**BT40 pull stud (retention knob), MAS 403 type I**

**Who needs it and why**
- Machining shops fit one to every BT40 tool holder. The spindle's gripper pulls on it to hold the tool.
- If it breaks, the tool leaves a running spindle.

**Holder side, from the holder's end face**
- Counterbore 17 mm H7, 6 mm deep, then an M16 × 2 thread.
- The bore is clear to 26 mm deep.

**Spindle side, from the same face**
- Neck 10 mm and head 15 mm across, each +0/−0.1 mm.
- Pulling cone at 45 degrees to the axis, its outer edge at 28 ±0.1 mm.
- End at 35 ±0.1 mm; the drawbar pushes here to release the tool.
- The fingers reach no closer than 12 mm to the holder.
- Free diameter around the stud: 24 mm.

**Loads and duty**
- Drawbar pull up to 12 kN, applied at every tool change.
- No permanent set at 30 kN.
- 100,000 tool changes against hardened fingers.
- Spindle speed up to 10,000 rpm.
- The changer may present the holder 1.5 mm off the gripper's axis.

**Fitting**
- Users tighten it with a 19 mm open-ended spanner to 50 Nm.
- It must stay seated under the full drawbar pull, without thread locker.

**Environment and mass**
- Oil, grease and coolant mist; no rust in normal use.
- These machines send no coolant through the holder.
- At most 90 g.

**Making**
- 20,000 a year, in batches, by a toolholding shop that turns and grinds steel.
- Its lathes have no driven tools.
- Its round grooving tools can enter a shoulder sideways by only a tenth of their width.

## Design

## What the pull does to a 10 mm neck

The gripper fixes the neck, so the neck sets the strength. At the middle of its tolerance it is 9.95 mm across, with a section of π/4 × 9.95² = 77.8 mm².

- In service: 12,000 / 77.8 = 154 MPa.
- At the 30 kN proof pull: 30,000 / 77.8 = 386 MPa.

The blends at the ends of the neck raise this locally, at worst to roughly double. I estimate 310 MPa in service and about 770 MPa at proof. The steel needs a yield near 800 MPa, and the cone needs a hard skin because the fingers strike and slide on it at every change.

## One solid body

| Choice | Option | Verdict |
|---|---|---|
| Build | One piece | Chosen: only the holder's thread is a joint |
| | Stud with a separate flange ring | A second joint in the load path, whose seating error adds to the ±0.1 mm on the cone's height |
| Core | Solid | Chosen: about 75 g, inside the 90 g limit |
| | 4 mm bore through | Nothing flows through it, and the neck falls to 65.2 mm² and 184 MPa |
| Spanner grip | Two opposed flats | Chosen: one set-up on the mill, and balanced |
| | Hexagon | Fits the flange, but needs three angular positions for the same spanner |
| Blank | Bar | Chosen |
| | Forging | Flange and head trap the neck, so the die must split along the axis, and every working face still needs turning |

Bar has its price. A 60 mm length of 24 mm bar weighs about 213 g, so nearly two thirds becomes chips.

## Hard cone, tough thread

Normalised medium-carbon steel yields at roughly 350 MPa, below the 386 MPa at proof. A through-hardened alloy steel is strong enough, but if it is hard enough for the cone it is brittle in the neck and thread. Tempered tough, it leaves the cone soft.

Case-hardening steel gives both. I specify a skin of 56 to 60 HRC, 0.4 to 0.7 mm deep, over a core of 35 to 45 HRC. The thread is masked during carburising so that its roots stay tough.

| Piece | Material | Process |
|---|---|---|
| Pull stud, 1 per holder | Case-hardening steel 20MnCr5 | Turned from bar in two set-ups, flats milled, tumbled, case-hardened, ground between centres, blackened |

## The end the gripper takes

The 45 degree cone rises from the neck to a 14.95 mm head at 28 mm from the seat. A 1 mm radius blends neck and cone, so the bearing face starts at 10.5 mm across. Its projected area is about 88 mm², which gives 12,000 / 88 = 136 MPa with the fingers bearing all round. A 3 mm radius would be kinder to the neck but would cut that area to 68 mm². At the flange no finger bears, so there the radius is 3 mm.

Beyond the cone come a 3 mm cylindrical band and a 4 mm lead-in at 30 degrees to the axis. The tip is 10.3 mm across, so it still finds the gripper when (14.95 − 10.33) / 2 = 2.3 mm off axis.

The first 5 mm of neck above the flange is left unground: the 3 mm blend, then a length at 10.2 mm. The grinding wheel stops short of the large blend there, and the step ends at 11.1 mm from the seat, outside the fingers' reach.

## Staying tight in the holder

By torque = 0.2 × diameter × force, 50 Nm gives 50 / (0.2 × 0.016) = 15.6 kN of preload. That exceeds the 12 kN pull, but only at this friction: 30% more would use up the whole margin, so seating is not yet shown. The thread's lead angle is 2.5 degrees, against a friction angle of about 8 degrees, so tension alone does not unscrew it, though vibration still could. That stays open until a stud without thread locker has been through repeated pulls and vibration.

The shank is 25 mm long, 1 mm short of the bore's limit. It holds three things:

- **Pilot:** 16.99 mm across and 5 mm long, 1 mm clear of the counterbore's floor.
- **Undercut:** 13 mm across and 4 mm long, which is two pitches of run-out for the threading tool. It lies below the 13.43 mm thread root. Its section is 133 mm², so the neck remains the weakest place.
- **Thread:** 11.8 mm at full crest, less than one diameter. Taking half the cylinder at the 14.58 mm pitch diameter, shear at proof is 30,000 / (π × 14.58 × 11.8 / 2) = 111 MPa. The roots carry a 0.29 mm radius against fatigue.

## A corner that two ground faces share

Pilot and seat meet at a right angle, and both are ground. A wheel cannot leave a sharp corner, and a fillet left there could ride on the counterbore's edge and hold the flange off the holder. The corner therefore needs a relief cut into both faces.

The seat needs 0.1 mm of relief after 0.05 mm of grinding stock comes off, so the tool must enter the shoulder by 0.15 mm. At a tenth of its width, that takes a round tool at least 1.5 mm wide; I use 1.6 mm. The result is a 0.8 mm radius, 0.45 mm deep in the pilot. It uses 1.4 mm of the pilot's length, and 3.1 mm of ground land remains to centre the stud.

## Flats that spare the seat

The flange is 23 mm across, 0.5 mm a side inside the free diameter, and 6 mm thick. The flats are 18.85 mm apart, 0.15 mm under the spanner, and 4 mm long. They stop 2 mm above the seat. If they ran through, only 0.19 mm of land would remain beside the relief. They are open toward the head and lie almost 2 mm outside it, so an end mill passes the head freely. A 0.5 mm root radius guards against quench cracks.

## Making order

1. Lathe, first grip: thread, undercut, pilot, relief and seat in one chucking, so that they share an axis.
2. Lathe, turned round in soft jaws: neck and head.
3. Mill both flats, since the lathes have no driven tools; then tumble.
4. Carburise, quench and temper.
5. Grind pilot, seat, neck and cone between centres, taking 0.125 mm a side from the neck. This needs a 60 degree centre hole in each end. The hole's mouth is 3.35 mm, which leaves a broad ring of end face for the drawbar to push on.
6. Blacken and oil. The layer is about 1 µm, so the fits keep their sizes.
7. Crack test and gauge.

Nothing is bought but bar, and the shop assembles nothing. The user cleans the thread and end face, screws the stud in by hand, tightens it to 50 Nm and checks against a light that the flange touches all round.

## Check against the brief

| Target | Verdict |
|---|---|
| Holder fit | Met: M16 × 2 – 6g; pilot 17 h7; 25 mm deep |
| Neck and head, +0/−0.1 mm | Met: 9.95 and 14.95 mm; the 10.2 mm part of the neck lies outside the fingers' reach |
| Cone edge 28 mm, end 35 mm, each ±0.1 | Met as drawn; every batch to be gauged |
| Within 24 mm diameter | Met: 23 mm |
| No set at 30 kN | To be tested: 386 MPa in the neck is safe, but about 770 MPa in the blend is close to the core's yield |
| 100,000 changes | To be tested, for fatigue and cone wear |
| 10,000 rpm | To be tested: the flats balance each other; the thread's ends leave a trace of unbalance |
| 1.5 mm off axis | Met: 2.3 mm |
| 19 mm spanner, 50 Nm | Size met: 18.85 mm. Torque to be tested: it puts 50 / 0.0132 = 3.8 kN on one end of each 13.2 mm wide flat. An ordinary hexagon socket does not fit over the round flange |
| Seated at 12 kN | To be tested: 15.6 kN of preload, but friction 30% higher leaves only 12 kN. Preload at 50 Nm must be measured before release; if it falls short, the thread needs a lubricant, or the buyer must be asked for a higher torque |
| No rust | To be tested: the black finish relies on its oil film |
| At most 90 g | Met: about 75 g |
| 20,000 a year | Suits batch turning; machine time not costed |

I accept two weak spots. The thread engagement is short, because pilot and undercut take 9 mm of the shank. The relief is wide, because the grooving tool must be, and it shortens the pilot's land.

design.py (build123d, millimetres) builds the pieces and their assembly, and ends with product, the parts list, where each made piece names the folder of its shop programs. Its other words: order: each copy with the way it comes from, and how far; part_of: the larger machine; yearly: how many are made in a year; spec: the ratings, loads, sizes and flows of such a product.

FILE: design.py
"""Pull stud for a BT40 tool holder, MAS 403 P40T-1. Its axis is z, from the flange's seat toward the head."""
from math import atan, cos, degrees, radians, sin, tan

from build123d import *


# Holder side: ISO 261 thread M16 x 2 - 6g, MAS 403 pilot 17 h7
SHANK_L = 25
THREAD_D, PITCH, THREAD_ANGLE = 16, 2, 60
THREAD_PLAY = 0.12  # the pitch diameter lies in the middle of 6g, the major diameter well inside it
CREST_W, GROOVE_R = PITCH / 8, 0.29  # ISO profile, its root rounded against fatigue
THREAD_START = 1.5  # the groove starts on +x, this far ahead of the end face
END_D = 12.5
UNDERCUT_D, UNDERCUT_L, UNDERCUT_R, RUNOUT_ANGLE = 13, 4, 0.8, 30
PILOT_BORE, PILOT_PLAY, PILOT_L = 17, 0.01, 5

# Grinding relief, sunk into both pilot and seat
RELIEF_D, RELIEF_SINK = 16.1, 0.1  # its floor, and its depth in the seat after DIN 509 F
RELIEF_R = 0.8  # a narrower radial blade can't reach so far into the seat

# MAS 403 flange; the spanner flats leave a full collar at the seat
FLANGE_D, FLANGE_L = 23, 6
SPANNER, SPANNER_PLAY, FLATS_L = 19, 0.15, 4
FLATS_R = 0.5  # root radius against quench cracks
CHAMFER = 0.5

# Gripper side: MAS 403 type I, angles from the axis
GRIPPER_PLAY = 0.05  # neck and head lie in the middle of +0/-0.1
NECK_D, HEAD_D = 10 - GRIPPER_PLAY, 15 - GRIPPER_PLAY
ROOT_D, ROOT_L = 10.2, 5  # the unground part of the neck
ROOT_R = 3  # blend into the flange
HEAD_R, BAND_L = 1, 3
PULL_Z, PULL_ANGLE = 28, 45
TIP_Z, LEAD_ANGLE = 35, 30

# ISO 866 centre holes, A 1.6 x 3.35
CENTRE_MOUTH, CENTRE_ANGLE = 3.35, 60
CENTRE_D, CENTRE_DEPTH, DRILL_ANGLE = 1.6, 4, 118  # blind, to the drill's point

MATERIAL = "case-hardening steel 20MnCr5"
DRAWBAR_N = 12000


def cone_length(large, small, angle=45):
    """Length of a cone between two diameters, its side at this angle to the axis."""
    return (large - small) / 2 / tan(radians(angle))


MAJOR_D = THREAD_D - THREAD_PLAY
VEE_D = MAJOR_D - 2 * cone_length(PITCH, CREST_W, THREAD_ANGLE / 2)  # where the flanks would meet
MINOR_D = VEE_D + 2 * GROOVE_R * (1 / sin(radians(THREAD_ANGLE / 2)) - 1)
UNDERCUT_Z = -PILOT_L - UNDERCUT_L
THREAD_Z = UNDERCUT_Z - cone_length(MAJOR_D, UNDERCUT_D, RUNOUT_ANGLE)
PILOT_D = PILOT_BORE - PILOT_PLAY
RELIEF_Z = RELIEF_SINK - RELIEF_R
FLATS_AF = SPANNER - SPANNER_PLAY
FLATS_Z = FLANGE_L - FLATS_L
ROOT_Z = FLANGE_L + ROOT_L
NECK_Z = PULL_Z - cone_length(HEAD_D, NECK_D, PULL_ANGLE)
BAND_Z = PULL_Z + BAND_L
TIP_D = HEAD_D - 2 * (TIP_Z - BAND_Z) * tan(radians(LEAD_ANGLE))
LENGTH = SHANK_L + TIP_Z

# The turned outline, from the thread's end to the head's: diameter, z and blend radius of each corner
THREAD = [(END_D, -SHANK_L, 0), (MAJOR_D, cone_length(MAJOR_D, END_D) - SHANK_L, 0), (MAJOR_D, THREAD_Z, 0)]
UNDERCUT = [(UNDERCUT_D, UNDERCUT_Z, UNDERCUT_R), (UNDERCUT_D, -PILOT_L, UNDERCUT_R)]
PILOT = [(PILOT_D - 2 * CHAMFER, -PILOT_L, 0), (PILOT_D, CHAMFER - PILOT_L, 0), (PILOT_D, 0, 0)]
FLANGE = [(FLANGE_D - 2 * CHAMFER, 0, 0), (FLANGE_D, CHAMFER, 0),
          (FLANGE_D, FLANGE_L - CHAMFER, 0), (FLANGE_D - 2 * CHAMFER, FLANGE_L, 0)]
NECK = [(ROOT_D, FLANGE_L, ROOT_R), (ROOT_D, ROOT_Z, 0),
        (NECK_D, ROOT_Z + cone_length(ROOT_D, NECK_D), 0), (NECK_D, NECK_Z, HEAD_R)]
HEAD = [(HEAD_D, PULL_Z, 0), (HEAD_D, BAND_Z, 0), (TIP_D, TIP_Z, 0)]

LEAN = atan((FLANGE_D - HEAD_D) / 2 / (BAND_Z - FLATS_Z))
POSE = Location((0, 0, FLANGE_D / 2 * cos(LEAN) + FLATS_Z * sin(LEAN)), (0, 90 + degrees(LEAN), 0))
SEAT = Plane(POSE)


def thread_turn():
    """One right-hand turn of the thread's groove, from z = 0."""
    mouth = PITCH - CREST_W / 2
    rise = cone_length(mouth, 0, THREAD_ANGLE / 2)
    with BuildPart() as groove:
        with BuildLine() as path:
            Helix(PITCH, PITCH, MINOR_D / 2)
        with BuildSketch(Plane.XZ) as vee:
            with Locations((VEE_D / 2, 0)):
                Polygon((0, 0), (rise, -mouth / 2), (rise, mouth / 2), align=None)
            fillet(vee.vertices().sort_by(Axis.X)[0], GROOVE_R)
        sweep(path=path.line, is_frenet=True)
    return groove.part


def make_pull_stud():
    corners = THREAD + UNDERCUT + PILOT + FLANGE + NECK + HEAD
    groove = thread_turn()
    with BuildPart() as stud:
        # Turned body, with its blends and the relief
        with BuildSketch(Plane.XZ) as section:
            Polygon((0, -SHANK_L), *[(d / 2, z) for d, z, _ in corners], (0, TIP_Z), align=None)
            for d, z, radius in corners:
                if radius:
                    fillet(section.vertices().sort_by_distance((d / 2, z))[0], radius)
            with Locations((RELIEF_D / 2 + RELIEF_R, RELIEF_Z)):
                Circle(RELIEF_R, mode=Mode.SUBTRACT)
        revolve(axis=Axis.Z)

        # Coarse thread, which runs out in the undercut
        with Locations([(0, 0, z - THREAD_START) for z in range(-SHANK_L, UNDERCUT_Z + PITCH, PITCH)]):
            add(groove, mode=Mode.SUBTRACT)

        # Two spanner flats
        with BuildSketch(Plane.XZ):
            with Locations((FLATS_AF / 2, FLATS_Z)):
                RectangleRounded(FLANGE_L, FLANGE_L, FLATS_R, align=Align.MIN)
            mirror(about=Plane.YZ)
        extrude(amount=FLANGE_D / 2, both=True, mode=Mode.SUBTRACT)

        # A centre hole in each end
        hole = [(0, 0), (CENTRE_MOUTH / 2, 0), (CENTRE_D / 2, cone_length(CENTRE_MOUTH, CENTRE_D, CENTRE_ANGLE / 2)),
                (CENTRE_D / 2, CENTRE_DEPTH - cone_length(CENTRE_D, 0, DRILL_ANGLE / 2)), (0, CENTRE_DEPTH)]
        with BuildSketch(Plane.XZ):
            Polygon([(r, depth - SHANK_L) for r, depth in hole], align=None)
            Polygon([(r, TIP_Z - depth) for r, depth in reversed(hole)], align=None)
        revolve(axis=Axis.Z, mode=Mode.SUBTRACT)
    return stud.part


if __name__ == "__main__":
    assembly = Compound(children=[
        POSE * make_pull_stud(),  # Pull stud-1
    ])

product = {
    "name": "BT40 pull stud, MAS 403 P40T-1",
    "yearly": 20000,
    "part_of": "BT40 tool holder",
    "pieces": {"Pull stud": {
        "folder": "pull_stud", "material": MATERIAL, "finish": "blackened steel",
        "threads": [{"male": True, "d": THREAD_D, "pitch": PITCH, "from": [0, 0, -SHANK_L], "to": [0, 0, UNDERCUT_Z]}]}},
    "order": [{"put": ["Pull stud-1"]}],
    "spec": {
        "size": [LENGTH, FLANGE_D, FLANGE_D],
        "grams": 75,
        "mates": [["Pull stud-1", "BT40 pull stud", list(SEAT.origin), list(SEAT.z_dir)], ["Pull stud-1", f"M{THREAD_D}"]],
        # The gripper bears all round the pulling cone, against the thread in the holder: one force on the axis
        "loads": [{"on": "Pull stud-1", "newtons": DRAWBAR_N, "way": list(SEAT.z_dir), "at": list(SEAT.offset(PULL_Z).origin)}]},
}
